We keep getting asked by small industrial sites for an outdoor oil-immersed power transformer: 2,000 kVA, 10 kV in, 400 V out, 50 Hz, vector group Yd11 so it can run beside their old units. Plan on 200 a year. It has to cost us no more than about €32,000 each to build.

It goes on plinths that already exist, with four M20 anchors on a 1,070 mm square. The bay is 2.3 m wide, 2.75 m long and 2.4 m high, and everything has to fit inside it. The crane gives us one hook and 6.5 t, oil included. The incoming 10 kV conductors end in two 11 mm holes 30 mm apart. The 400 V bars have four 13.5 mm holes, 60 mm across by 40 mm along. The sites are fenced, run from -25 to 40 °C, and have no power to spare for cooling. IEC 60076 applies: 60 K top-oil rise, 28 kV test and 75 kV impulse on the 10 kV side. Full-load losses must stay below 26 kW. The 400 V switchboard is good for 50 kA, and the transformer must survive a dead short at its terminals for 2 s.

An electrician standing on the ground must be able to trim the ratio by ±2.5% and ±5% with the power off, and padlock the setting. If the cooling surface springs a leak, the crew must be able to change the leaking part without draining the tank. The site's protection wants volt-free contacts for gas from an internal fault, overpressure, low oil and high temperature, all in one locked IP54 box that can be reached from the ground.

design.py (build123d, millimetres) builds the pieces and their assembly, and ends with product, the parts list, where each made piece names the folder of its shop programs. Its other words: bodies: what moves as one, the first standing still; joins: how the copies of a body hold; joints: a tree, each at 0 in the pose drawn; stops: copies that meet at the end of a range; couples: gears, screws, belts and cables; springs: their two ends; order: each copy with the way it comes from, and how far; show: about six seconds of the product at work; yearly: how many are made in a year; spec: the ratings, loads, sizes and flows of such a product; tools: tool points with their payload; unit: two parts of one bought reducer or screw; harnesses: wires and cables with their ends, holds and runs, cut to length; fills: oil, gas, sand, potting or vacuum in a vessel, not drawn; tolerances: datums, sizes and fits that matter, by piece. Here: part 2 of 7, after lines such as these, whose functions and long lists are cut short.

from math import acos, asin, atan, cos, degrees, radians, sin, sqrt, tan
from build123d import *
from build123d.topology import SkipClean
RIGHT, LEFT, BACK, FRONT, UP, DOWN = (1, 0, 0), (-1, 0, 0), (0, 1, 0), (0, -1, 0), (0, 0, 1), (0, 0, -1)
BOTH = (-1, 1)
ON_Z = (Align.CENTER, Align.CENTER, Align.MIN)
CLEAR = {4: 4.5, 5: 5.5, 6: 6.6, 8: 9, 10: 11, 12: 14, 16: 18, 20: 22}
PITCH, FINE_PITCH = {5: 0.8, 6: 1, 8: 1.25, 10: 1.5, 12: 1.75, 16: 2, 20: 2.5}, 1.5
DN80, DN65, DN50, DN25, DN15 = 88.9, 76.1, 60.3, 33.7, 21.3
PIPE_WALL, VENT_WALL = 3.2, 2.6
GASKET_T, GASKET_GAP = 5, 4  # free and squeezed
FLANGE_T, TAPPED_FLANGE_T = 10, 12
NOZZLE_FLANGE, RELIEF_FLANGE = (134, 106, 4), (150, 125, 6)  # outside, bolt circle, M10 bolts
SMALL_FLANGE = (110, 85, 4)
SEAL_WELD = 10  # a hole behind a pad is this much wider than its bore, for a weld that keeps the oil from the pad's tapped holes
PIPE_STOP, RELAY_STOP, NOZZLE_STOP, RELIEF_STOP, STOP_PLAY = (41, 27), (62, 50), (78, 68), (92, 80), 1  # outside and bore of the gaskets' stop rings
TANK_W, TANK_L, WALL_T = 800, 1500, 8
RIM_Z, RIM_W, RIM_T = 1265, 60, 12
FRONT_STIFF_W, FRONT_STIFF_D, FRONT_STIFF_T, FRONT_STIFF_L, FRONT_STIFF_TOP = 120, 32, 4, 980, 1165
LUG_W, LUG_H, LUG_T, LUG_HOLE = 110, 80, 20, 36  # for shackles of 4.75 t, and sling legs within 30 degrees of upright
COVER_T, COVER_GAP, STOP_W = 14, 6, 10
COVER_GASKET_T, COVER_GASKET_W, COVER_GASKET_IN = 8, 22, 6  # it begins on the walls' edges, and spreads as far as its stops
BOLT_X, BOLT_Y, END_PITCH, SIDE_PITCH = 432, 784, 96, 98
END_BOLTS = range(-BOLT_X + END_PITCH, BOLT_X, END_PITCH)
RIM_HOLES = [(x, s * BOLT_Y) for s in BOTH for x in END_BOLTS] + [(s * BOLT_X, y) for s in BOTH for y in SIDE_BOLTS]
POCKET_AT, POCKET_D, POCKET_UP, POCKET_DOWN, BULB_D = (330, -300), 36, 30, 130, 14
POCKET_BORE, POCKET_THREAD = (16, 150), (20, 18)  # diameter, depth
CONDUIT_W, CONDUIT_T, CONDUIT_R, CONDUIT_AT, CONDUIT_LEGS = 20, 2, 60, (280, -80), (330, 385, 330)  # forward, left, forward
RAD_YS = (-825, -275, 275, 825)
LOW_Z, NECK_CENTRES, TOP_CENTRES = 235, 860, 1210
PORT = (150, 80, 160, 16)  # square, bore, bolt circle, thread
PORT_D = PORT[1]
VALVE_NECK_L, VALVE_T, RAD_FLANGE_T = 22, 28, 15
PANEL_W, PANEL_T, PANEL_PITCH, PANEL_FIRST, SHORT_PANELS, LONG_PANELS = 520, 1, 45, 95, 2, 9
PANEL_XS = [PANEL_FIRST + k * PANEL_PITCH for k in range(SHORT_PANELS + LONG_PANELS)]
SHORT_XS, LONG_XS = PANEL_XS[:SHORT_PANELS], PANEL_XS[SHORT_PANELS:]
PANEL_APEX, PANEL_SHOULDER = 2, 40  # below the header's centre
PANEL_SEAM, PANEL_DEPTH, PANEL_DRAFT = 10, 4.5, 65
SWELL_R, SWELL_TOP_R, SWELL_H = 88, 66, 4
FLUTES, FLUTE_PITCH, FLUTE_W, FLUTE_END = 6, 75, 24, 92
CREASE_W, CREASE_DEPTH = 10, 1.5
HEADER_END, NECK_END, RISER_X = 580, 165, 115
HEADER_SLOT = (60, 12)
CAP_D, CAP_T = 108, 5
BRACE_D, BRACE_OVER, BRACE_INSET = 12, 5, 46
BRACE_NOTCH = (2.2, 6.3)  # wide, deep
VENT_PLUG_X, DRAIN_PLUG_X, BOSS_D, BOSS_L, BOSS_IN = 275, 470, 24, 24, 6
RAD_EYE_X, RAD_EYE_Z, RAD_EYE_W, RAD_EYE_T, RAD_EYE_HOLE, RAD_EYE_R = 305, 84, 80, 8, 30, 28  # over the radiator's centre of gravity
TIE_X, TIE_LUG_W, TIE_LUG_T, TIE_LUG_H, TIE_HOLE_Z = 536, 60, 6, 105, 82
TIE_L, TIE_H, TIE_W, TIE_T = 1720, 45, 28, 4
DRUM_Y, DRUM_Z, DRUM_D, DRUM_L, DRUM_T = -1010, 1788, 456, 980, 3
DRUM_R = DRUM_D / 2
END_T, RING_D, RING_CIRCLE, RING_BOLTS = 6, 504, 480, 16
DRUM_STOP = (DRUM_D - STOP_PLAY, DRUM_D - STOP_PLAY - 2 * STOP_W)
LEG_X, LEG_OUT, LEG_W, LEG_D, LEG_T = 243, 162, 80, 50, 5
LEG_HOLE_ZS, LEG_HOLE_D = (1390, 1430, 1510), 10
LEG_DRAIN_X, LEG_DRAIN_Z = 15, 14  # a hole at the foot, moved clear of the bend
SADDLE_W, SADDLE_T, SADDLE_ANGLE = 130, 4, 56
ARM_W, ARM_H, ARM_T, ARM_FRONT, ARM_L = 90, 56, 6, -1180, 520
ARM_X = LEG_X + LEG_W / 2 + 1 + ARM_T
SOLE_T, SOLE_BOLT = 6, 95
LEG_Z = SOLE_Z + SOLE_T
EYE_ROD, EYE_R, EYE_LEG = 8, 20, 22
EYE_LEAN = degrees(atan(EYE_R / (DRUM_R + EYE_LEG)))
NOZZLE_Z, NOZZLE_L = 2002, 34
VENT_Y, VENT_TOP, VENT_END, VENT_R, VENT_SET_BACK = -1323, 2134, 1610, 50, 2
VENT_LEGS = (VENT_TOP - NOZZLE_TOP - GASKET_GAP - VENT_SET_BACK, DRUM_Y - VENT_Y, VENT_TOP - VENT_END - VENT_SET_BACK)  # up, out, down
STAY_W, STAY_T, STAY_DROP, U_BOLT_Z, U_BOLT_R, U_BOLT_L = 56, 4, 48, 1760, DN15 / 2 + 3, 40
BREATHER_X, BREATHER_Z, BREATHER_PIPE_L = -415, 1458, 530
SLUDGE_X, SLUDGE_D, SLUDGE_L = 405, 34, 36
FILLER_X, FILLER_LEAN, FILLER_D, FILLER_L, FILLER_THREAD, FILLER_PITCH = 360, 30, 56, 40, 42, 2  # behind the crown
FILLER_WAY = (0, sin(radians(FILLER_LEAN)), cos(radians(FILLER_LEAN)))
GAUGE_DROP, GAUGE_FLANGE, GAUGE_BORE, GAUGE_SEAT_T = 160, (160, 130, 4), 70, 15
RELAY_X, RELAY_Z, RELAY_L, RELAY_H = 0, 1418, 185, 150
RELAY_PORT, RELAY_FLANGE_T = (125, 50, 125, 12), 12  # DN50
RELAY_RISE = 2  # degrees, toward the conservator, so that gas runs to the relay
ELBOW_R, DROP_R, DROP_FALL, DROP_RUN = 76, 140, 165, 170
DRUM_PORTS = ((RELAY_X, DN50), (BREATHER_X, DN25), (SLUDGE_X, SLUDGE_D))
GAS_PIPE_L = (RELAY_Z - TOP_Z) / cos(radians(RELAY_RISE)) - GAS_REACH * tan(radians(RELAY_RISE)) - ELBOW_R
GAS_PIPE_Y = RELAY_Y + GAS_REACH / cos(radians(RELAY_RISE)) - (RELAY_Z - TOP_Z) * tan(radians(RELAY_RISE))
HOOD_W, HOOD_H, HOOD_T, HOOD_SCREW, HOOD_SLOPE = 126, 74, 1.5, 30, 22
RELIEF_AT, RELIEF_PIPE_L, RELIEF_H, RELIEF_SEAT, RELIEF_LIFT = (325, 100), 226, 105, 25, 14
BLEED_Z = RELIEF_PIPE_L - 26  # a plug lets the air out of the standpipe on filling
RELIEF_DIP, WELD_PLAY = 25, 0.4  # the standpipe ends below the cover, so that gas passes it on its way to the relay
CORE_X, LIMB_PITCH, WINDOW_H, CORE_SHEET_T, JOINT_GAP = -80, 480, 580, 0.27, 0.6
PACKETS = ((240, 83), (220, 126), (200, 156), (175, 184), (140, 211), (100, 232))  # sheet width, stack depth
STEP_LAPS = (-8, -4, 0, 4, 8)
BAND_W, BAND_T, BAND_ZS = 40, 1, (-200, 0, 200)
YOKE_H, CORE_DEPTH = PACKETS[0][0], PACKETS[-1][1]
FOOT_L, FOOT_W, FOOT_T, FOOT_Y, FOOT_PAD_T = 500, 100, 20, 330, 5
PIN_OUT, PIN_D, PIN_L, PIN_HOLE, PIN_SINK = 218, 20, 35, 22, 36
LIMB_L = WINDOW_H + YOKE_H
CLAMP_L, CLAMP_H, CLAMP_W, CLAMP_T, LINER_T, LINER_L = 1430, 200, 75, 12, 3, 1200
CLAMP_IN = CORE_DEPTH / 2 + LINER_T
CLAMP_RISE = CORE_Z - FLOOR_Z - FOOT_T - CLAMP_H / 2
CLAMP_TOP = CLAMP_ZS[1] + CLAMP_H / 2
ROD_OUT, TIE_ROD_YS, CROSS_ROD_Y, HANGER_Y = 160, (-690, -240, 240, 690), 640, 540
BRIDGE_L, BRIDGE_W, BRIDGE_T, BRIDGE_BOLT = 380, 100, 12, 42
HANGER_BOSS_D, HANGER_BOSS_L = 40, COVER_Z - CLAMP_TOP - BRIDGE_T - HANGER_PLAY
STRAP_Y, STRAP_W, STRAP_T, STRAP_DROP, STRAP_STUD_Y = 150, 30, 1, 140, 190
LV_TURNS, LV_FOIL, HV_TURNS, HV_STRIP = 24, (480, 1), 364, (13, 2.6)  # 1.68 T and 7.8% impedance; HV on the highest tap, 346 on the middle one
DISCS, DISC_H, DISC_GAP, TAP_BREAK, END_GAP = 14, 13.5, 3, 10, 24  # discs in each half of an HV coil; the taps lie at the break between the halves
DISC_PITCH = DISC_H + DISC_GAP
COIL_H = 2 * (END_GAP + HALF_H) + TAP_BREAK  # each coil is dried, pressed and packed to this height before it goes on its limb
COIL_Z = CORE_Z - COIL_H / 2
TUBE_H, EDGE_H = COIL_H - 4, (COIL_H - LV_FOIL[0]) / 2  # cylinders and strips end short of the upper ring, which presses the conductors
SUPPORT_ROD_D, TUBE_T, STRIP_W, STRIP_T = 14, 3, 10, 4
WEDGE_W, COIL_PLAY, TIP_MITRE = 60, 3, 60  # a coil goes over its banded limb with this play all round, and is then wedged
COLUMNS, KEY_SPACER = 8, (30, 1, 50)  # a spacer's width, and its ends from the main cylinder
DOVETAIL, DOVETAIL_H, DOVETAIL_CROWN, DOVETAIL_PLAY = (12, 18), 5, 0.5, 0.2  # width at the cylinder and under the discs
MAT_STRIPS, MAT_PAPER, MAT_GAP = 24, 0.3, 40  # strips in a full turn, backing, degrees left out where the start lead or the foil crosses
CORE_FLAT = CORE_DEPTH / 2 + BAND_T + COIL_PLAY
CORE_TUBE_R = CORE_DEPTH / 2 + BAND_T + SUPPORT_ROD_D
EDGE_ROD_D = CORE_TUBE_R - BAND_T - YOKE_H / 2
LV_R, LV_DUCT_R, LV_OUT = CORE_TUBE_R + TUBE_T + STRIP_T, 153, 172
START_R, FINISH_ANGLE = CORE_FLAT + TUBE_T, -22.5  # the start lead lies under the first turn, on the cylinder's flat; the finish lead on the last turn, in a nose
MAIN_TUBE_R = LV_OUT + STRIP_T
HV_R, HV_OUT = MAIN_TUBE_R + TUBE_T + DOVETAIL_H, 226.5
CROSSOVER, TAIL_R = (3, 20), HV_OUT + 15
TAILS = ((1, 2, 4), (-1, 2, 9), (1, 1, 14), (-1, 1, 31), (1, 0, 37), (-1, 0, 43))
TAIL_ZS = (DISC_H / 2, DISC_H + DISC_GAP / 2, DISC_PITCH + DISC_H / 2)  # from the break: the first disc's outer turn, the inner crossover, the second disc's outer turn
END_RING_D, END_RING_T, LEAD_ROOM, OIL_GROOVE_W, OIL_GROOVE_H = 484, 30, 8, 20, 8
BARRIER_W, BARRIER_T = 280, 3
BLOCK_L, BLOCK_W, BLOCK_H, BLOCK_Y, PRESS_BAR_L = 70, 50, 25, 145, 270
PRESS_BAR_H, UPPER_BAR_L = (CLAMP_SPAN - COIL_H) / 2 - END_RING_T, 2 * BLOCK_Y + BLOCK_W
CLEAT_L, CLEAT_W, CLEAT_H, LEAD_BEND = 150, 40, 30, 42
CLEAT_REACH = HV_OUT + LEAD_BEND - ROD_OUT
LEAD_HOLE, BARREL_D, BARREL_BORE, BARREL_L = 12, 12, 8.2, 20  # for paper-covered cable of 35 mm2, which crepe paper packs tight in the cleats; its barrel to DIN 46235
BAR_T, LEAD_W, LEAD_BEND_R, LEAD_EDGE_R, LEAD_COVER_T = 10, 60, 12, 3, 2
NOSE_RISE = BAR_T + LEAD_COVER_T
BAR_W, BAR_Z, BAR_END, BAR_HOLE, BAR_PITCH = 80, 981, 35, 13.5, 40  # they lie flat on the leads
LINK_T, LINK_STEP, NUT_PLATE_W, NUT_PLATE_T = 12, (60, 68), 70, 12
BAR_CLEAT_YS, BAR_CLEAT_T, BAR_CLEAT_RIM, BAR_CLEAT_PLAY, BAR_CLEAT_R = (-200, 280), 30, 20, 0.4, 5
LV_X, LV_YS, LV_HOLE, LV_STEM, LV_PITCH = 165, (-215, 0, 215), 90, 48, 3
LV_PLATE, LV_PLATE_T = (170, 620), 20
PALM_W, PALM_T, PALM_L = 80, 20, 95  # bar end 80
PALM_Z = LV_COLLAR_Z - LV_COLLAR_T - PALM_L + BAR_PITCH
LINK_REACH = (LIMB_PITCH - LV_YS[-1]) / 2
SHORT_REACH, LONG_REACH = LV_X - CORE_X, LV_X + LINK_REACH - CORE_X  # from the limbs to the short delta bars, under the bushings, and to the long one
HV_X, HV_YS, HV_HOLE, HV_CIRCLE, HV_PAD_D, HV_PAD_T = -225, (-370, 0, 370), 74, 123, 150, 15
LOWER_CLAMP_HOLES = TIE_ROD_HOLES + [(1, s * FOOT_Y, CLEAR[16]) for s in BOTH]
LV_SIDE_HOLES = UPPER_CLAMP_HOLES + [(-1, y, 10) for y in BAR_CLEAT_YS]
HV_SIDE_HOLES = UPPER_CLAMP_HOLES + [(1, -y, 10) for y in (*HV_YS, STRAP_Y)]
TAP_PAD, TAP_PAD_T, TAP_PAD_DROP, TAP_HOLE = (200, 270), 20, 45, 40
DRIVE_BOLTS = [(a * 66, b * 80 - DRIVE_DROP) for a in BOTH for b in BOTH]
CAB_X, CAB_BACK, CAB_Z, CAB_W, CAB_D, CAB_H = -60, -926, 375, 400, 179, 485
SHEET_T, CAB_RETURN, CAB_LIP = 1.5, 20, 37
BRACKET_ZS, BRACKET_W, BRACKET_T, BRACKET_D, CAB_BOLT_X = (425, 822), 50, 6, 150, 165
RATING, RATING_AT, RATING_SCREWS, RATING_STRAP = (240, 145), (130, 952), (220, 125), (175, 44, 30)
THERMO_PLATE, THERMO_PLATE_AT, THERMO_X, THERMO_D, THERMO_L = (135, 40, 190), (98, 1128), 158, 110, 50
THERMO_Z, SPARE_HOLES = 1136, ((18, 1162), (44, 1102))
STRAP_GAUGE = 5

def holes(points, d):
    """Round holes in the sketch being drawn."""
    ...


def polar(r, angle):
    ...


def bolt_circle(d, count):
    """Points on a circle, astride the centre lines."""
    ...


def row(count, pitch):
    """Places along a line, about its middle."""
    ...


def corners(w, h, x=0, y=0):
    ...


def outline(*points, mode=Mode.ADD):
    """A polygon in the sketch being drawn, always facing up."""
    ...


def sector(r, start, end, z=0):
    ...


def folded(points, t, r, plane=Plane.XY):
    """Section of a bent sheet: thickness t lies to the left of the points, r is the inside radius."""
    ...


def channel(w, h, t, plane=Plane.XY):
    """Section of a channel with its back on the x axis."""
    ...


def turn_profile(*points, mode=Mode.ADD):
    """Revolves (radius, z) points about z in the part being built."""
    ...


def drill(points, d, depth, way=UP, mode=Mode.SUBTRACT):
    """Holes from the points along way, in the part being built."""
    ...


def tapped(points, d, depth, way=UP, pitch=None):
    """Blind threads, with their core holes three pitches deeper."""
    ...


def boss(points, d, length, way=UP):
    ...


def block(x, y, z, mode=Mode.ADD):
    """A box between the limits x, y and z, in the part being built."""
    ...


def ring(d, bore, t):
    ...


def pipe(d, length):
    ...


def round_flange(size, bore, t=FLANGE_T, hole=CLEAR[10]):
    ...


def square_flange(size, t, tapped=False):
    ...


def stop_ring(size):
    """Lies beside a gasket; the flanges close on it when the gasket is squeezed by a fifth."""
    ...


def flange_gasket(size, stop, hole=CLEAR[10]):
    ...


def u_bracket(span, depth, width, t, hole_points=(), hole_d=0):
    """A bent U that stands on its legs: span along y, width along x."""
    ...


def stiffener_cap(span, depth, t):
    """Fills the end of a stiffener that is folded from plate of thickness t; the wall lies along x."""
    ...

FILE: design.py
def make_tap_pad():
    with BuildPart() as p:
        with BuildSketch():
            with Locations((0, -TAP_PAD_DROP)):
                RectangleRounded(*TAP_PAD, 5)
            holes([(0, 0)], TAP_HOLE)
            holes(DRIVE_BOLTS, 10)
        extrude(amount=TAP_PAD_T)
    return p.part


def make_cabinet_bracket():
    return u_bracket(CAB_W, BRACKET_D, BRACKET_W, BRACKET_T, [(0, s * CAB_BOLT_X) for s in BOTH], CLEAR[8])


def make_front_stiffener():
    """Capped at both ends and seal-welded all round."""
    return u_bracket(FRONT_STIFF_W, FRONT_STIFF_D, FRONT_STIFF_L, FRONT_STIFF_T)


def make_front_stiffener_cap():
    return stiffener_cap(FRONT_STIFF_W, FRONT_STIFF_D, FRONT_STIFF_T)


def make_rating_bracket():
    return u_bracket(*RATING_STRAP, STRAP_GAUGE, [(0, s * RATING_SCREWS[1] / 2) for s in BOTH], 5)


def make_thermometer_bracket():
    points = [(x - THERMO_PLATE_AT[0], z - THERMO_PLATE_AT[1]) for x, z in ((THERMO_X, THERMO_Z), *SPARE_HOLES)]
    return u_bracket(*THERMO_PLATE, STRAP_GAUGE, points, CLEAR[10])


def make_rating_plate():
    with BuildPart() as p:
        with BuildSketch():
            RectangleRounded(*RATING, 4)
            holes(corners(*RATING_SCREWS), CLEAR[5])
        extrude(amount=SHEET_T)
    return p.part


# ================================================================ Cover


def make_tank_cover():
    with BuildPart() as p:
        with BuildSketch():
            RectangleRounded(TANK_W + 2 * RIM_W, TANK_L + 2 * RIM_W, 5)
            holes(RIM_HOLES, CLEAR[12])
            holes([(HV_X, y) for y in HV_YS], HV_HOLE + SEAL_WELD)
            holes([(RELAY_X, GAS_PIPE_Y)], RELAY_PORT[1])
            holes([RELIEF_AT], DN80 + WELD_PLAY)
            holes([POCKET_AT], BULB_D + 9)
            with Locations((LV_X, 0)):
                RectangleRounded(*(v + WELD_PLAY for v in LV_PLATE), 20, mode=Mode.SUBTRACT)
        extrude(amount=COVER_T)
    return p.part


def make_cover_lug():
    """Lifts the cover with the active part only."""
    with BuildPart() as p:
        with BuildSketch() as s:
            outline((-LUG_W / 2, 0), (LUG_W / 2, 0), (LUG_HOLE, LUG_H), (-LUG_HOLE, LUG_H))
            fillet(s.vertices().group_by(Axis.Y)[-1], LUG_HOLE)
            holes([(0, LUG_H / 2)], LUG_HOLE)
        extrude(amount=LUG_T / 2, both=True)
    return p.part


def make_cover_gasket():
    inside = (TANK_W - 2 * COVER_GASKET_IN, TANK_L - 2 * COVER_GASKET_IN)
    with BuildPart() as p:
        with BuildSketch():
            RectangleRounded(*(v + 2 * COVER_GASKET_W for v in inside), COVER_GASKET_W)
            RectangleRounded(*inside, 4, mode=Mode.SUBTRACT)
        extrude(amount=COVER_GASKET_T)
    return p.part


def make_lv_plate():
    """Non-magnetic, so that no steel ring closes round one phase; it is let into the cover, flush below, and traps no gas."""
    with BuildPart() as p:
        with BuildSketch():
            RectangleRounded(*LV_PLATE, 20)
            holes([(0, y) for y in LV_YS], LV_HOLE)
        extrude(amount=LV_PLATE_T)
    return p.part


def make_hv_pad():
    return round_flange((HV_PAD_D, HV_CIRCLE, 4), HV_HOLE, HV_PAD_T, 10)


def make_hanger_boss():
    return ring(HANGER_BOSS_D, 20, HANGER_BOSS_L)


def make_thermometer_pocket():
    r = BULB_D / 2 + 4
    with BuildPart() as p:
        turn_profile((0, -POCKET_DOWN), (r, -POCKET_DOWN), (r, 0), (POCKET_D / 2, 0), (POCKET_D / 2, POCKET_UP), (0, POCKET_UP))
        drill([(0, 0, POCKET_UP)], *POCKET_BORE, DOWN)
        tapped([(0, 0, POCKET_UP)], *POCKET_THREAD, DOWN, FINE_PITCH)
    return p.part


def make_right_arm():
    with BuildPart() as p:
        with BuildSketch(Plane.XZ):
            outline((0, 0), (0, ARM_H), (-ARM_T, ARM_H), (-ARM_T, ARM_T), (-ARM_W, ARM_T), (-ARM_W, 0))
        extrude(amount=-ARM_L)
        drill([(LEG_X - ARM_X, DRUM_Y + s * SOLE_BOLT - ARM_FRONT, 0) for s in BOTH], CLEAR[16], ARM_T)
        drill([(x - ARM_X, -BOLT_Y - ARM_FRONT, 0) for x in END_BOLTS if 0 < ARM_X - x < ARM_W], CLEAR[12], ARM_T)
    return p.part


def make_left_arm():
    right = make_right_arm()
    with BuildPart() as p:
        mirror(right, Plane.YZ)
    return p.part


def make_gas_pipe():
    """Its foot is mitred by the relay line's rise."""
    tube = pipe(DN50, GAS_PIPE_L + DN50)
    with BuildPart() as p:
        with Locations((0, 0, -DN50)):
            add(tube)
        split(bisect_by=Plane.XY.rotated((RELAY_RISE, 0, 0)))
    return p.part


def make_relay_flange():
    return square_flange(RELAY_PORT, RELAY_FLANGE_T)


def make_relief_pipe():
    tube = pipe(DN80, RELIEF_DIP + COVER_T + RELIEF_PIPE_L)
    with BuildPart() as p:
        with Locations((0, 0, -RELIEF_DIP - COVER_T)):
            add(tube)
        drill([(0, 0, BLEED_Z)], BOSS_D, DN80, BACK)
    return p.part


def make_relief_flange():
    return round_flange(RELIEF_FLANGE, PORT_D, TAPPED_FLANGE_T, 10)


def make_relief_gasket():
    return flange_gasket(RELIEF_FLANGE, RELIEF_STOP)


def make_relief_stop_ring():
    return stop_ring(RELIEF_STOP)


def make_cable_conduit():
    """Square tube that leads the relief valve's cable between the bushings."""
    first, across, last = CONDUIT_LEGS
    with BuildPart() as p:
        with BuildLine():
            FilletPolyline((0, 0), (0, -first), (-across, -first), (-across, -first - last), radius=CONDUIT_R)
        with BuildSketch(Plane.XZ):
            RectangleRounded(CONDUIT_W, CONDUIT_W, CONDUIT_T)
            Rectangle(CONDUIT_W - 2 * CONDUIT_T, CONDUIT_W - 2 * CONDUIT_T, mode=Mode.SUBTRACT)
        sweep()
    return p.part


def make_rain_hood():
    half, bend = HOOD_W / 2, 2 * HOOD_T
    with BuildPart() as p:
        for plane in (Plane.XZ, Plane.YZ):
            extrude(folded([(half, HOOD_T - HOOD_H), (half, HOOD_T), (-half, HOOD_T), (-half, HOOD_T - HOOD_H)], HOOD_T, HOOD_T, plane), half - bend, both=True)
        drill([(s * HOOD_SCREW, 0, 0) for s in BOTH], CLEAR[5], HOOD_T)
    return p.part


def make_relief_hood():
    """Its shoulders slope to front and rear, and a gable is folded down at each end."""
    half, crown = HOOD_W / 2, HOOD_W / 2 - HOOD_SLOPE
    side = [(half, HOOD_T - HOOD_H), (half, HOOD_T - HOOD_SLOPE), (crown, HOOD_T)]
    bend = 2 * HOOD_T
    gable = [(half - bend, HOOD_T - HOOD_H), (half - bend, -bend - HOOD_SLOPE), (crown - bend, -bend), (crown - bend, HOOD_T)]
    with BuildPart() as p:
        extrude(folded([(half, HOOD_T - HOOD_H), (half, HOOD_T), (-half, HOOD_T), (-half, HOOD_T - HOOD_H)], HOOD_T, HOOD_T, Plane.XZ), half, both=True)
        with BuildSketch(Plane.YZ):
            outline(*gable, *[(-y, z) for y, z in gable[::-1]])
        extrude(amount=HOOD_W, both=True, mode=Mode.INTERSECT)
        extrude(folded(side + [(-y, z) for y, z in side[::-1]], HOOD_T, HOOD_T, Plane.YZ), half - bend, both=True)
        drill([(s * HOOD_SCREW, 0, 0) for s in BOTH], CLEAR[5], HOOD_T)
    return p.part


# ================================================================ Radiators


def panel_outline(centres, inset, z):
    half, apex = PANEL_W / 2 - inset, centres / 2 - PANEL_APEX - inset
    shoulder = apex - (PANEL_SHOULDER - PANEL_APEX) * half / (PANEL_W / 2)
    with BuildSketch(Plane.XY.offset(z)) as s:
        outline((half, -shoulder), (half, shoulder), (0, apex), (-half, shoulder), (-half, -shoulder), (0, -apex))
    return s.sketch


def panel_form(centres, z):
    """All that lies under the pressed face whose seam is at z: oil channels, flutes, and a swell at each header."""
    top, high = z + PANEL_DEPTH, PANEL_DEPTH + SWELL_H
    with BuildPart() as crown:
        block((-PANEL_W, PANEL_W), (-centres, centres), (z - 1, top))
        with Locations(*[(0, s * centres / 2, top) for s in BOTH]):
            Cone(SWELL_R, SWELL_TOP_R, SWELL_H, align=ON_Z)
    with BuildPart() as p:
        loft([panel_outline(centres, PANEL_SEAM, z), panel_outline(centres, PANEL_SEAM + (high + 1) * tan(radians(PANEL_DRAFT)), z + high + 1)], ruled=True)
        add(crown.part, mode=Mode.INTERSECT)
        extrude(panel_outline(centres, 0, z), -PANEL_T)
        for count, width, depth in ((FLUTES, FLUTE_W, PANEL_DEPTH), (FLUTES - 1, CREASE_W, CREASE_DEPTH)):
            with BuildSketch(Plane((0, 0, top), RIGHT, DOWN)):
                with GridLocations(FLUTE_PITCH, 0, count, 1):
                    SlotOverall(centres - 2 * FLUTE_END - FLUTE_W + width, width, rotation=90)
            extrude(amount=depth, taper=PANEL_DRAFT, mode=Mode.SUBTRACT)
    return p.part


def panel_half(centres):
    outside, inside = panel_form(centres, PANEL_T), panel_form(centres, 0)
    with BuildPart() as p:
        add(outside)
        add(inside, mode=Mode.SUBTRACT)
        drill([(0, s * centres / 2, -1) for s in BOTH], DN80, PANEL_PITCH)
    return p.part


def make_long_panel_half():
    return panel_half(TOP_CENTRES)


def make_short_panel_half():
    return panel_half(NECK_CENTRES)


def header(origin, start, end, panel_xs, side, plug_x=None):
    """Header tube along z in the part being built, bay by bay, with a slot toward each panel on that side of y and a plug hole opposite."""
    stations = [start, *(x - PANEL_PITCH / 2 for x in panel_xs), panel_xs[-1] + PANEL_PITCH / 2, end]
    for a, b in zip(stations, stations[1:]):
        boss([(0, 0, a - origin)], DN80, b - a)
        drill([(0, 0, a - origin)], DN80 - 2 * PIPE_WALL, b - a)
    with BuildSketch(Plane.XZ, mode=Mode.PRIVATE) as slots:
        with Locations(*[(0, x - origin) for x in panel_xs]):
            SlotOverall(*HEADER_SLOT)
    extrude(slots.sketch, DN80, dir=(0, side, 0), mode=Mode.SUBTRACT)
    if plug_x:
        drill([(0, 0, plug_x - origin)], BOSS_D, DN80, (0, -side, 0))


def make_lower_header():
    with SkipClean(), BuildPart() as p:
        header(RAD_FLANGE_T, RAD_FLANGE_T, HEADER_END, PANEL_XS, 1, DRAIN_PLUG_X)
    return p.part


def make_neck_header():
    notch = RISER_X - RAD_FLANGE_T
    with SkipClean(), BuildPart() as p:
        header(RAD_FLANGE_T, RAD_FLANGE_T, NECK_END, SHORT_XS, -1)
        with BuildSketch(Plane.YZ):
            outline((0, notch), (DN80, notch - DN80), (DN80, notch + DN80))
        extrude(amount=DN80, both=True, mode=Mode.SUBTRACT)
    return p.part


def make_top_header():
    with SkipClean(), BuildPart() as p:
        header(RISER_X, RISER_X - DN80, HEADER_END, LONG_XS, -1, VENT_PLUG_X)
        with BuildSketch(Plane.YZ):
            outline((-DN80, DN80), (DN80, -DN80), (DN80, -2 * DN80), (-DN80, -2 * DN80))
        extrude(amount=DN80, both=True, mode=Mode.SUBTRACT)
    return p.part


def make_header_riser():
    length = TOP_CENTRES - NECK_CENTRES
    tube = pipe(DN80, length + 2 * DN80)
    with BuildPart() as p:
        with Locations((0, 0, -DN80)):
            add(tube)
        with BuildSketch(Plane.XZ):
            outline((0, 0), (DN80, DN80), (DN80, length - DN80), (-DN80, length + DN80), (-DN80, DN80))
        extrude(amount=DN80, both=True, mode=Mode.INTERSECT)
    return p.part


def make_header_cap():
    return ring(CAP_D, 0, CAP_T)


def make_radiator_flange():
    return square_flange(PORT, RAD_FLANGE_T)


def brace(panel_xs):
    """Rod along z; its notches, toward -x, sit on the panels' seams and hold them at their pitch for welding."""
    (width, depth), r = BRACE_NOTCH, BRACE_D / 2
    with BuildPart() as p:
        Cylinder(r, panel_xs[-1] - panel_xs[0] + 2 * BRACE_OVER, rotation=(0, 0, 180), align=ON_Z)
        with Locations(*[(-r, 0, x - panel_xs[0] + BRACE_OVER) for x in panel_xs]):
            Box(2 * depth, 2 * BRACE_D, width, mode=Mode.SUBTRACT)
    return p.part


def make_long_brace():
    return brace(PANEL_XS)


def make_short_brace():
    return brace(LONG_XS)


def make_plug_boss():
    return ring(BOSS_D, 12, BOSS_L)


def make_radiator_eye():
    """Stands astride the top header."""
    with BuildPart() as p:
        with BuildSketch() as s:
            with Locations((0, DN80 / 3)):
                Trapezoid(RAD_EYE_W, RAD_EYE_Z + RAD_EYE_R - DN80 / 3, 80, align=(Align.CENTER, Align.MIN))
            fillet(s.vertices().group_by(Axis.Y)[-1], RAD_EYE_R)
            holes([(0, 0)], DN80)
            holes([(0, RAD_EYE_Z)], RAD_EYE_HOLE)
        extrude(amount=RAD_EYE_T)
    return p.part


def make_tie_lug():
    with BuildPart() as p:
        with BuildSketch() as s:
            Rectangle(TIE_LUG_W, TIE_LUG_H, align=(Align.CENTER, Align.MIN))
            fillet(s.vertices().group_by(Axis.Y)[-1], 3)
            holes([(0, 0)], DN80)
            holes([(0, TIE_HOLE_Z)], CLEAR[12])
        extrude(amount=TIE_LUG_T)
    return p.part


def make_tie_bar():
    top = TIE_H / 2
    with BuildPart() as p:
        with BuildSketch(Plane.XZ):
            outline((0, -top), (0, top), (-TIE_W, top), (-TIE_W, top - TIE_T), (-TIE_T, top - TIE_T), (-TIE_T, -top))
        extrude(amount=TIE_L / 2, both=True)
        drill([(0, y, 0) for y in RAD_YS], CLEAR[12], TIE_T, LEFT)
    return p.part


def valve_gasket(bore):
    return ring(bore + 30, bore + 8, GASKET_T)


def make_port_gasket():
    return valve_gasket(PORT_D)


def make_relay_gasket():
    return valve_gasket(RELAY_PORT[1])


def make_gas_pipe_gasket():
    side, _, circle, thread = RELAY_PORT
    return square_flange((side, RELAY_STOP[0] + STOP_PLAY, circle, thread), GASKET_T)


def make_relay_stop_ring():
    return stop_ring(RELAY_STOP)


# ================================================================ Conservator


def make_drum_shell():
    with BuildPart() as p:
        with BuildSketch(Plane.YZ):
            Circle(DRUM_R)
            holes([(0, 0)], DRUM_D - 2 * DRUM_T)
        extrude(amount=DRUM_L / 2, both=True)
        drill([(0, 0, 0)], DN65, DRUM_D)
        drill([(FILLER_X, 0, 0)], FILLER_D, DRUM_D, FILLER_WAY)
        for x, d in DRUM_PORTS:
            drill([(x, 0, 0)], d, DRUM_D, DOWN)
    return p.part


def make_drum_end():
    return ring(DRUM_D, 0, END_T)


def make_drum_ring():
    return round_flange((RING_D, RING_CIRCLE, RING_BOLTS), DRUM_D, hole=8)


def make_drum_gasket():
    return flange_gasket((RING_D, RING_CIRCLE, RING_BOLTS), DRUM_STOP, CLEAR[8])


def make_drum_stop_ring():
    return stop_ring(DRUM_STOP)


def make_drum_cover():
    with BuildPart() as p:
        with BuildSketch():
            Circle(RING_D / 2)
            holes(bolt_circle(RING_CIRCLE, RING_BOLTS), CLEAR[8])
            holes([(0, -GAUGE_DROP)], GAUGE_BORE + SEAL_WELD)
        extrude(amount=END_T)
    return p.part


def make_gauge_seat():
    return round_flange(GAUGE_FLANGE, GAUGE_BORE, GAUGE_SEAT_T, 10)


def make_gauge_gasket():
    return flange_gasket(GAUGE_FLANGE, RELIEF_STOP)


def make_drum_saddle():
    with BuildPart() as p:
        extrude(sector(DRUM_R + SADDLE_T, -90 - SADDLE_ANGLE, -90 + SADDLE_ANGLE), SADDLE_W / 2, both=True)
        Cylinder(DRUM_R, SADDLE_W, mode=Mode.SUBTRACT)
    return p.part


def drum_leg(drain_x):
    """Folded angle: its flange is cut to the saddle, and its web and bend end square under it."""
    r, rise, half, bend = DRUM_R + SADDLE_T, DRUM_Z - LEG_Z, LEG_W / 2, 2 * LEG_T
    web_top, bend_top = (rise - sqrt(r**2 - (LEG_OUT - y) ** 2) for y in (LEG_T, bend))
    with BuildPart() as p:
        extrude(folded([(-half, 0), (half, 0), (half, LEG_D)], LEG_T, LEG_T), web_top)
        block((half - bend, half), (0, bend), (bend_top, web_top), Mode.SUBTRACT)
        drill([(half - LEG_T, LEG_OUT, rise)], 2 * r, LEG_T, RIGHT)
        drill([(drain_x, 0, LEG_DRAIN_Z), *[(0, 0, z - LEG_Z) for z in LEG_HOLE_ZS]], LEG_HOLE_D, LEG_T, BACK)
    return p.part


def make_drum_leg():
    return drum_leg(LEG_DRAIN_X)


def make_mirrored_drum_leg():
    leg = drum_leg(-LEG_DRAIN_X)
    with BuildPart() as p:
        mirror(leg, Plane.YZ)
    return p.part


def make_leg_sole():
    with BuildPart() as p:
        with BuildSketch():
            Rectangle(LEG_W, 2 * (LEG_OUT + SOLE_T))
            holes([(0, s * SOLE_BOLT) for s in BOTH], CLEAR[16])
        extrude(amount=SOLE_T)
    return p.part


def hairpin(d, r, leg, lean=0):
    """Round bar bent to a U of centre-line radius r, standing on its ends, which lean toward each other."""
    across, up = sin(radians(lean)), cos(radians(lean))
    foot = r * up - leg * across
    with BuildPart() as p:
        with BuildLine(Plane.XZ):
            Line((-foot, 0), (-r * up, leg * up))
            ThreePointArc((-r * up, leg * up), (0, leg * up + r * across + r), (r * up, leg * up))
            Line((r * up, leg * up), (foot, 0))
        with BuildSketch(Plane((-foot, 0, 0), z_dir=(-across, 0, up))):
            Circle(d / 2)
        sweep()
    return p.part


def make_drum_eye():
    """Its legs point at the drum's axis, so that their ends sit flat on the shell."""
    return hairpin(EYE_ROD, EYE_R, EYE_LEG, EYE_LEAN)


def make_drum_nozzle():
    return pipe(DN65, NOZZLE_L)


def make_nozzle_flange():
    return round_flange(NOZZLE_FLANGE, 68)


def make_nozzle_gasket():
    return flange_gasket(NOZZLE_FLANGE, NOZZLE_STOP)

def make_nozzle_stop_ring():
    return stop_ring(NOZZLE_STOP)


def make_sludge_boss():
    return ring(SLUDGE_D, 12, SLUDGE_L)


def make_filler_neck():
    return ring(FILLER_D, FILLER_THREAD, FILLER_L)


def make_drop_pipe():
    """Its mouth stands above the drum's floor, so that sludge stays behind."""
    run, fall = polar(DROP_RUN, RELAY_RISE)
    with BuildPart() as p:
        with BuildLine(Plane.YZ):
            FilletPolyline((0, 0), (0, -DROP_FALL), (run, -DROP_FALL - fall), radius=DROP_R)
        with BuildSketch():
            Circle(DN50 / 2)
            holes([(0, 0)], DN50 - 2 * PIPE_WALL)
        sweep()
    return p.part


def make_breather_pipe():
    """Rises inside the drum to the air above the oil."""
    return pipe(DN25, BREATHER_PIPE_L)


def make_vent_pipe():
    up, out, down = VENT_LEGS
    with BuildPart() as p:
        with BuildLine(Plane.YZ):
            FilletPolyline((0, 0), (0, up), (-out, up), (-out, up - down), radius=VENT_R)
        with BuildSketch():
            Circle(DN15 / 2)
            holes([(0, 0)], DN15 - 2 * VENT_WALL)
        sweep()
    return p.part


def make_nozzle_lid():
    return round_flange(NOZZLE_FLANGE, DN15 + 0.2)


def make_vent_flange():
    return round_flange(SMALL_FLANGE, DN15 + 0.2)


def make_pipe_stay():
    reach = VENT_Y + DN15 / 2 - (DRUM_Y - DRUM_R)
    with BuildPart() as p:
        extrude(folded([(0, STAY_T / 2), (reach, STAY_T / 2), (reach, -STAY_DROP)], STAY_T, STAY_T, Plane.YZ), STAY_W / 2, both=True)
        drill([(s * U_BOLT_R, reach, U_BOLT_Z - DRUM_Z) for s in BOTH], CLEAR[6], STAY_T, BACK)
    return p.part


# ================================================================ Core and clamps


def core_stack(sheet):
    """Stepped stack along z, its sheets square to x. sheet(h, lap) is the (y, z) outline of those of half width h at one of the step laps."""
    depths = [0, *(depth for _, depth in PACKETS)]
    with BuildPart() as p:
        for (width, outer), inner in zip(PACKETS, depths):
            t = (outer - inner) / 2 / len(STEP_LAPS)
            for face in (-outer / 2, inner / 2):
                for k, lap in enumerate(STEP_LAPS):
                    with BuildSketch(Plane.YZ.offset(face + k * t)):
                        outline(*sheet(width / 2, lap))
            extrude(amount=t)
    return p.part


def make_outer_limb():
    end = LIMB_L / 2
    return core_stack(lambda h, lap: [(y, lap + z) for y, z in ((-h, h - end), (h, -h - end), (h, end + h), (-h, end - h))])


def make_centre_limb():
    """Its points step sideways, with the notches in the yokes, and are cut short so that the outer joints close first."""
    end = LIMB_L / 2 - JOINT_GAP
    return core_stack(lambda h, lap: [(s * y, s * z) for s in BOTH for y, z in ((h, end - h - lap), (-lap, end), (-h, end - h + lap))])


def make_core_yoke():
    end = LIMB_PITCH
    return core_stack(lambda h, lap: [(y, z - lap) for y, z in ((-h, -end - h), (h, h - end), (h, -h), (0, 0), (h, h), (h, end - h), (-h, end + h))])


def band(points):
    """Resin-bonded glass tape, wound tight over the points."""
    with BuildPart() as p:
        with BuildSketch():
            outline(*points)
            offset(amount=BAND_T)
            outline(*points, mode=Mode.SUBTRACT)
        extrude(amount=BAND_W / 2, both=True)
    return p.part


def make_limb_band():
    quarter = [(depth / 2, width / 2) for width, depth in PACKETS]
    return band([(s * x, s * y) for s in BOTH for x, y in quarter + [(x, -y) for x, y in quarter[::-1]]])


def make_yoke_band():
    """Runs through a window and round both clamps, so that they press the yoke between the cross rods too."""
    half = [(CLAMP_IN + CLAMP_W, CLAMP_H / 2), (CLAMP_IN + CLAMP_W, -CLAMP_H / 2), (PACKETS[0][1] / 2, WINDOW_H / 2 - CLAMP_RISE)]
    return band(half + [(-x, y) for x, y in half[::-1]])


def yoke_clamp(flange_holes):
    """Channel along z; its flange at -x faces the coils."""
    with BuildPart() as p:
        extrude(channel(CLAMP_H, CLAMP_W, CLAMP_T), CLAMP_L / 2, both=True)
        drill([(0, 0, s * CROSS_ROD_Y) for s in BOTH], CLEAR[20], CLAMP_T, BACK)
        for side, z, d in flange_holes:
            drill([(side * CLAMP_H / 2, ROD_OUT - CLAMP_IN, z)], d, CLAMP_T, (-side, 0, 0))
    return p.part


def make_lower_clamp():
    return yoke_clamp(LOWER_CLAMP_HOLES)


def make_hv_side_clamp():
    return yoke_clamp(HV_SIDE_HOLES)


def make_lv_side_clamp():
    return yoke_clamp(LV_SIDE_HOLES)


def make_clamp_liner():
    with BuildPart() as p:
        Box(LINER_L, CLAMP_H - 2 * FOOT_PAD_T, LINER_T, align=ON_Z)
    return p.part


def make_notched_liner():
    """Open where the earth strap comes down."""
    plain = make_clamp_liner()
    with BuildPart() as p:
        add(plain)
        with Locations((-STRAP_Y, CLAMP_H / 2)):
            Box(STRAP_W + 2, 2 * STRAP_DROP, LINER_T, align=ON_Z, mode=Mode.SUBTRACT)
    return p.part


def make_strap_packer():
    with BuildPart() as p:
        block((-STRAP_W / 2, STRAP_W / 2), (-STRAP_DROP, -FOOT_PAD_T), (0, LINER_T - STRAP_T))
    return p.part


def make_core_foot():
    """The pin holes are countersunk from below, to lead the pins in and to clear their welds."""
    with BuildPart() as p:
        with BuildSketch():
            Rectangle(FOOT_L, FOOT_W)
            holes([(s * ROD_OUT, 0) for s in BOTH], 16)
        extrude(amount=FOOT_T)
        with Locations(*[Plane((s * PIN_OUT, 0), z_dir=DOWN).location for s in BOTH]):
            CounterSinkHole(PIN_HOLE / 2, PIN_SINK / 2, counter_sink_angle=90)
    return p.part


def make_foot_liner():
    with BuildPart() as p:
        Box(CORE_DEPTH, FOOT_W, FOOT_PAD_T, align=ON_Z)
    return p.part


def make_lifting_plate():
    """Bridges the top yoke from clamp to clamp, and guides the hangers."""
    with BuildPart() as p:
        with BuildSketch():
            RectangleRounded(BRIDGE_L, BRIDGE_W, 20)
            holes([(s * ROD_OUT, BRIDGE_BOLT / 2) for s in BOTH], CLEAR[20])
            holes([(s * ROD_OUT, -BRIDGE_BOLT / 2) for s in BOTH], CLEAR[16])
        extrude(amount=BRIDGE_T)
    return p.part


def make_yoke_liner():
    with BuildPart() as p:
        Box(CORE_DEPTH, BRIDGE_W, FOOT_PAD_T, align=ON_Z)
    return p.part


def make_core_earth_strap():
    """The core's one earth: the clamp presses its tongue on the top yoke's outer sheet, and its eye is bolted to the clamp."""
    turn = ROD_OUT - CORE_DEPTH / 2 - STRAP_T
    with BuildPart() as p:
        extrude(folded([(-STRAP_W / 2, 0), (turn, 0), (turn, -STRAP_DROP)], STRAP_T, 2 * STRAP_T, Plane.XZ), STRAP_W / 2, both=True)
        drill([(0, 0, 0)], CLEAR[10], STRAP_T)
    return p.part


# ================================================================ Windings and leads


def flatted(r, flat):
    """A circle with a flat toward +x, for the start lead."""
    with BuildSketch() as s:
        Circle(r)
        with Locations((flat + r, 0)):
            Rectangle(2 * r, 2 * r, mode=Mode.SUBTRACT)
    return s.sketch


def nosed_ring(inner, outer):
    """Section of what is wound over the LV coil: at one distance from the last turn and from the covered finish lead, its edges too."""
    edge = Vector(LV_OUT + BAR_T - LEAD_EDGE_R, LEAD_W / 2 - LEAD_EDGE_R)
    spread = degrees(atan(edge.Y / edge.X) + acos((LV_OUT - LEAD_EDGE_R - LEAD_COVER_T) / edge.length))
    with BuildSketch(Plane.XY.rotated((0, 0, FINISH_ANGLE))) as s:
        for r, mode in ((outer, Mode.ADD), (inner, Mode.SUBTRACT)):
            with BuildLine():
                back = CenterArc((0, 0), r, spread, 360 - 2 * spread)
                first = CenterArc((edge.X, -edge.Y), r + NOSE_RISE - edge.X, -spread, spread)
                second = CenterArc(edge, r + NOSE_RISE - edge.X, 0, spread)
                for a, b in ((back, first), (first, second), (second, back)):
                    Line(a @ 1, b @ 0)
            make_face(mode=mode)
    return s.sketch


def make_core_cylinder():
    outside, inside = flatted(CORE_TUBE_R + TUBE_T, START_R), flatted(CORE_TUBE_R, CORE_FLAT)
    with BuildPart() as p:
        extrude(outside, TUBE_H)
        extrude(inside, TUBE_H, mode=Mode.SUBTRACT)
    return p.part


def make_main_cylinder():
    """Stands beyond the conductors at both ends, for a creep path of 36 from the discs to the foil."""
    with BuildPart() as p:
        extrude(nosed_ring(MAIN_TUBE_R, MAIN_TUBE_R + TUBE_T), TUBE_H)
    return p.part


def driven(section):
    """Driven down between limb and coil once the coil is in place; its mitred tip rides over the bands, which lie toward -x."""
    with BuildPart() as p:
        extrude(section, TUBE_H)
        split(bisect_by=Plane.XY.offset(EDGE_H).rotated((0, TIP_MITRE, 0)))
    return p.part


def make_core_wedge():
    return driven(Rectangle(COIL_PLAY, WEDGE_W))


def make_support_rod():
    return driven(Circle(SUPPORT_ROD_D / 2))


def make_edge_rod():
    return driven(Circle(EDGE_ROD_D / 2))


def oil_duct(r):
    """Section of a duct round the radius r, which leaves a gap toward +x."""
    whole = sector(r + STRIP_T, MAT_GAP / 2, 360 - MAT_GAP / 2)
    with BuildSketch() as s:
        add(whole)
        Circle(r, mode=Mode.SUBTRACT)
    return s.sketch


def duct_mat(r):
    """Pressboard strips on a paper backing, laid round the radius r."""
    room = oil_duct(r)
    with BuildPart() as p:
        with BuildSketch():
            Circle(r + MAT_PAPER)
            with PolarLocations(r, MAT_STRIPS, 180 / MAT_STRIPS):
                Rectangle(3 * STRIP_T, STRIP_W)
            add(room, mode=Mode.INTERSECT)
        extrude(amount=TUBE_H)
    return p.part


def make_inner_duct_mat():
    return duct_mat(LV_R - STRIP_T)


def make_cooling_duct_mat():
    return duct_mat(LV_DUCT_R)


def make_outer_duct_mat():
    """Goes all round, over the finish lead's cover too."""
    paper, room = nosed_ring(LV_OUT, LV_OUT + MAT_PAPER), nosed_ring(LV_OUT, MAIN_TUBE_R)
    with BuildPart() as p:
        with BuildSketch():
            with PolarLocations(MAIN_TUBE_R, MAT_STRIPS, FINISH_ANGLE):
                Rectangle(3 * NOSE_RISE, STRIP_W)
            add(room, mode=Mode.INTERSECT)
            add(paper)
        extrude(amount=TUBE_H)
    return p.part


def make_lead_cover():
    """Pressboard channel over the finish lead's face and edges, from the lower ring to the bend, 60 above the top disc."""
    half, foot, face = LEAD_W / 2 + LEAD_COVER_T, LV_OUT - LEAD_COVER_T, LV_OUT + NOSE_RISE
    with BuildPart() as p:
        extrude(folded([(foot, -half), (face, -half), (face, half), (foot, half)], LEAD_COVER_T, LEAD_EDGE_R), BAR_Z - BAR_T - LEAD_BEND_R - COIL_Z)
    return p.part


def lv_build(height):
    """The turns from the start lead, round the cooling duct, to the finish lead."""
    bore, duct = flatted(LV_R, START_R + BAR_T), oil_duct(LV_DUCT_R)
    with BuildPart() as p:
        with BuildSketch():
            Circle(LV_OUT)
            with PolarLocations(LV_OUT - BAR_T / 2, 1, FINISH_ANGLE):
                Rectangle(BAR_T, LEAD_W)
            add([bore, duct], mode=Mode.SUBTRACT)
        extrude(amount=height)
    return p.part


def make_lv_winding():
    """Copper foil with 0.25 of paper between the turns; a lead is welded along each of its ends."""
    return lv_build(LV_FOIL[0])


def make_edge_strip():
    """Wound in beside the foil, as its end insulation."""
    return lv_build(EDGE_H)


def hv_half(side):
    """Continuous discs from the break at z = 0 to that side. The paper-covered strip, hard-drawn to 170 MPa proof stress, crosses to the next disc inside and outside in turn."""
    section, angles = nosed_ring(HV_R, HV_OUT), {discs: angle for half, discs, angle in TAILS if half == side}
    crossings = (HV_OUT - CROSSOVER[0], HV_R + CROSSOVER[0])
    with BuildPart() as p:
        with BuildSketch(*[Plane.XY.offset(side * (k * DISC_PITCH + DISC_H / 2) - DISC_H / 2) for k in range(DISCS)]):
            add(section)
        extrude(amount=DISC_H)
        with Locations(*[Rot(0, 0, angles[1]) * Pos(crossings[k % 2], 0, side * (k * DISC_PITCH - DISC_GAP / 2)) for k in range(1, DISCS)]):
            Box(*CROSSOVER, DISC_GAP)
        for discs, angle in angles.items():
            root = crossings[discs % 2]
            strip = (DISC_H, DISC_GAP) if discs % 2 else (DISC_GAP, DISC_H)  # the tail of the inner crossover comes out flat, between the two discs
            with Locations(Rot(0, 0, angle) * Pos((root + TAIL_R) / 2, 0, side * TAIL_ZS[discs])):
                Box(TAIL_R - root, *strip)
    return p.part


def make_hv_winding():
    """The half at the line's end."""
    return hv_half(1)


def make_lower_hv_winding():
    """The half at the star point."""
    return hv_half(-1)


def dovetail(play=0):
    """Corners of the section of a strip that stands on the y axis; its head is crowned to the discs."""
    neck, head = (width / 2 + play for width in DOVETAIL)
    half = [(0, neck), (DOVETAIL_H + play - DOVETAIL_CROWN, head), (DOVETAIL_H + play, neck / 2)]
    return [(x, -y) for x, y in half] + half[::-1]


def column_places():
    """Where the strips stand on the main cylinder; the first is on its nose."""
    return [Rot(0, 0, FINISH_ANGLE + 360 * k / COLUMNS) * Pos(MAIN_TUBE_R + TUBE_T + NOSE_RISE * (k == 0), 0) for k in range(COLUMNS)]


def make_dovetail_strip():
    """Glued along the main cylinder. The discs are wound on it, and it keeps a column of spacers in line."""
    with BuildPart() as p:
        with BuildSketch():
            outline(*dovetail())
        extrude(amount=TUBE_H)
    return p.part


def make_lower_end_ring():
    """A groove in its face to the coils opens each channel of the duct mats; its flats hold the phase barriers."""
    with BuildPart() as p:
        with BuildSketch():
            Circle(END_RING_D / 2)
            Rectangle(END_RING_D + 2, LIMB_PITCH - BARRIER_T, mode=Mode.INTERSECT)
            Circle(CORE_TUBE_R, mode=Mode.SUBTRACT)
        extrude(amount=END_RING_T)
        with BuildSketch(Plane.XY.offset(END_RING_T)):
            with PolarLocations(HV_R, MAT_STRIPS):
                Rectangle(CORE_TUBE_R, OIL_GROOVE_W)
        extrude(amount=-OIL_GROOVE_H, mode=Mode.SUBTRACT)
    return p.part


def make_upper_end_ring():
    """One of two halves, which go in from the sides."""
    whole = make_lower_end_ring()
    with BuildPart() as p:
        add(whole)
        split(bisect_by=Plane.YZ)
    return p.part


def make_notched_end_ring():
    """The other half, which slides in under the LV leads."""
    half, finish = make_upper_end_ring(), [Vector(LV_OUT + BAR_T, s * LEAD_W / 2).rotate(Axis.Z, -FINISH_ANGLE) for s in BOTH]
    with BuildPart() as p:
        add(half)
        with BuildSketch():
            outline((0, -LEAD_W / 2), (START_R + BAR_T, -LEAD_W / 2), *[(v.X, v.Y) for v in finish], (0, finish[1].Y))
            offset(amount=LEAD_ROOM)
        extrude(amount=END_RING_T, mode=Mode.SUBTRACT)
    return p.part


def make_phase_barrier():
    with BuildPart() as p:
        with BuildSketch():
            RectangleRounded(BARRIER_W, COIL_H + 2 * END_RING_T, 10)
        extrude(amount=BARRIER_T / 2, both=True)
    return p.part


def make_press_block():
    """Spreads the force of a pressing screw on the upper ring, beside the LV leads."""
    with BuildPart() as p:
        Box(BLOCK_L, BLOCK_W, BLOCK_H, align=ON_Z)
    return p.part


def make_upper_press_bar():
    """Lies under two pressing screws on the HV side."""
    with BuildPart() as p:
        Box(BLOCK_L, UPPER_BAR_L, BLOCK_H, align=ON_Z)
    return p.part


def make_press_bar():
    with BuildPart() as p:
        Box(BLOCK_L, PRESS_BAR_L, PRESS_BAR_H, align=ON_Z)
    return p.part


def make_lead_cleat():
    with BuildPart() as p:
        block((CLEAT_W / 2 - CLEAT_L, CLEAT_W / 2), (-CLEAT_W / 2, CLEAT_W / 2), (0, CLEAT_H))
        drill([(0, 0, 0)], CLEAR[10], CLEAT_H)
        drill([(-CLEAT_REACH, 0, 0)], LEAD_HOLE, CLEAT_H)
    return p.part


def lead_holes(reach, angle):
    """Distances from the limb of the two bolts in a lead that runs out at an angle to its delta bar."""
    return [reach / cos(radians(angle)) + s * BAR_PITCH / 2 for s in BOTH]


def lv_lead(r, bolts):
    """Bar with rounded edges. It lies along the foil's end at r from the limb, and runs out under the clamp."""
    x, z = r + BAR_T / 2, BAR_Z - COIL_Z - BAR_T / 2
    with BuildPart() as p:
        with BuildLine(Plane.XZ):
            FilletPolyline((x, EDGE_H), (x, z), (bolts[-1] + BAR_PITCH / 2, z), radius=LEAD_BEND_R + BAR_T / 2)
        with BuildSketch(Plane((x, 0, EDGE_H))):
            RectangleRounded(BAR_T, LEAD_W, LEAD_EDGE_R)
        sweep()
        drill([(bolt, 0, BAR_Z - COIL_Z) for bolt in bolts], BAR_HOLE, BAR_T, DOWN)
    return p.part


def make_short_lv_lead():
    return lv_lead(START_R, lead_holes(SHORT_REACH, 0))


def make_long_lv_lead():
    return lv_lead(START_R, lead_holes(LONG_REACH, 0))


def make_short_finish_lead():
    return lv_lead(LV_OUT, lead_holes(SHORT_REACH, FINISH_ANGLE))


def make_long_finish_lead():
    return lv_lead(LV_OUT, lead_holes(LONG_REACH, FINISH_ANGLE))


def bar_layout(reach, limbs, link):
    """Ends and holes of a delta bar, from a start lead at y = 0 to the finish lead of the coil so many limbs on; its link stands at y = link."""
    finish = [(x - reach, y + limbs * LIMB_PITCH) for x, y in (polar(r, FINISH_ANGLE) for r in lead_holes(reach, FINISH_ANGLE))]
    first, last = sorted((0, limbs * LIMB_PITCH + reach * tan(radians(FINISH_ANGLE))))
    return (round(first) - BAR_END, round(last) + BAR_END), [(s * BAR_PITCH / 2, 0) for s in BOTH] + finish + corners(BAR_PITCH, BAR_PITCH, 0, link)


# Yd11: 2U joins the start of U and the finish of V, 2V the start of V and the finish of W, 2W the start of W and the finish of U
SHORT_BAR, LONG_BAR = bar_layout(SHORT_REACH, 1, LINK_REACH), bar_layout(LONG_REACH, -2, LV_YS[-1] - LIMB_PITCH)


def delta_bar(ends, bolts):
    with BuildPart() as p:
        block((-BAR_W / 2, BAR_W / 2), ends, (0, BAR_T))
        drill(bolts, BAR_HOLE, BAR_T)
    return p.part


def make_short_delta_bar():
    return delta_bar(*SHORT_BAR)


def make_long_delta_bar():
    return delta_bar(*LONG_BAR)


def make_flexible_link():
    """Copper foils, welded solid at the ends only; its step gives every way, so that the porcelain takes no load from the bars."""
    (out, rise), palm = LINK_STEP, PALM_Z - BAR_Z - BAR_T
    line = [(PALM_T / 2, palm + BAR_PITCH), (PALM_T / 2, rise), (out, rise), (out, 0), (LINK_REACH + BAR_PITCH, 0)]
    with BuildPart() as p:
        extrude(folded(line, LINK_T, LINK_T, Plane.XZ), BAR_W / 2, both=True)
        drill([(PALM_T / 2, y, z) for y, z in corners(BAR_PITCH, BAR_PITCH, 0, palm)], BAR_HOLE, LINK_T, RIGHT)
        drill(corners(BAR_PITCH, BAR_PITCH, LINK_REACH), BAR_HOLE, LINK_T)
    return p.part


def make_nut_plate():
    """Takes the four bolts of a link's end, where no spanner could hold nuts."""
    with BuildPart() as p:
        with BuildSketch():
            RectangleRounded(NUT_PLATE_W, NUT_PLATE_W, 10)
            holes(corners(BAR_PITCH, BAR_PITCH), 12)
        extrude(amount=NUT_PLATE_T)
    return p.part


def make_lead_nut_plate():
    """Takes the two bolts of a lead, in the low room over the end ring."""
    with BuildPart() as p:
        with BuildSketch():
            RectangleRounded(NUT_PLATE_W, NUT_PLATE_W - BAR_PITCH, 10)
            holes([(x, 0) for x in row(2, BAR_PITCH)], 12)
        extrude(amount=NUT_PLATE_T)
    return p.part


def make_bar_cleat():
    """Forks over the clamp's lower flange; its windows hold the delta bars apart against the force of a short circuit."""
    level, edge = BAR_Z + BAR_T / 2 - CLAMP_TOP + CLAMP_H - CLAMP_T, CLAMP_IN + CLAMP_W - ROD_OUT
    near, far = SHORT_REACH - ROD_OUT, LONG_REACH - ROD_OUT
    foot, end = level - BAR_T / 2 - BAR_CLEAT_RIM, far + BAR_W / 2 + BAR_CLEAT_RIM
    with BuildPart() as p:
        with BuildSketch() as s:
            outline((-BAR_CLEAT_RIM, foot), (end, foot), (end, 0), (near, CLEAT_H), (-BAR_CLEAT_RIM, CLEAT_H))
            fillet(s.vertices(), BAR_CLEAT_R)
            with Locations((0, -(CLAMP_T + BAR_CLEAT_PLAY) / 2)):
                SlotCenterToCenter(2 * edge, CLAMP_T + BAR_CLEAT_PLAY, mode=Mode.SUBTRACT)
            with Locations((near, level), (far, level)):
                SlotCenterToCenter(BAR_W, BAR_T + BAR_CLEAT_PLAY, mode=Mode.SUBTRACT)
        extrude(amount=BAR_CLEAT_T / 2, both=True)
        drill([(0, 0, 0)], CLEAR[10], CLEAT_H, BACK)
    return p.part
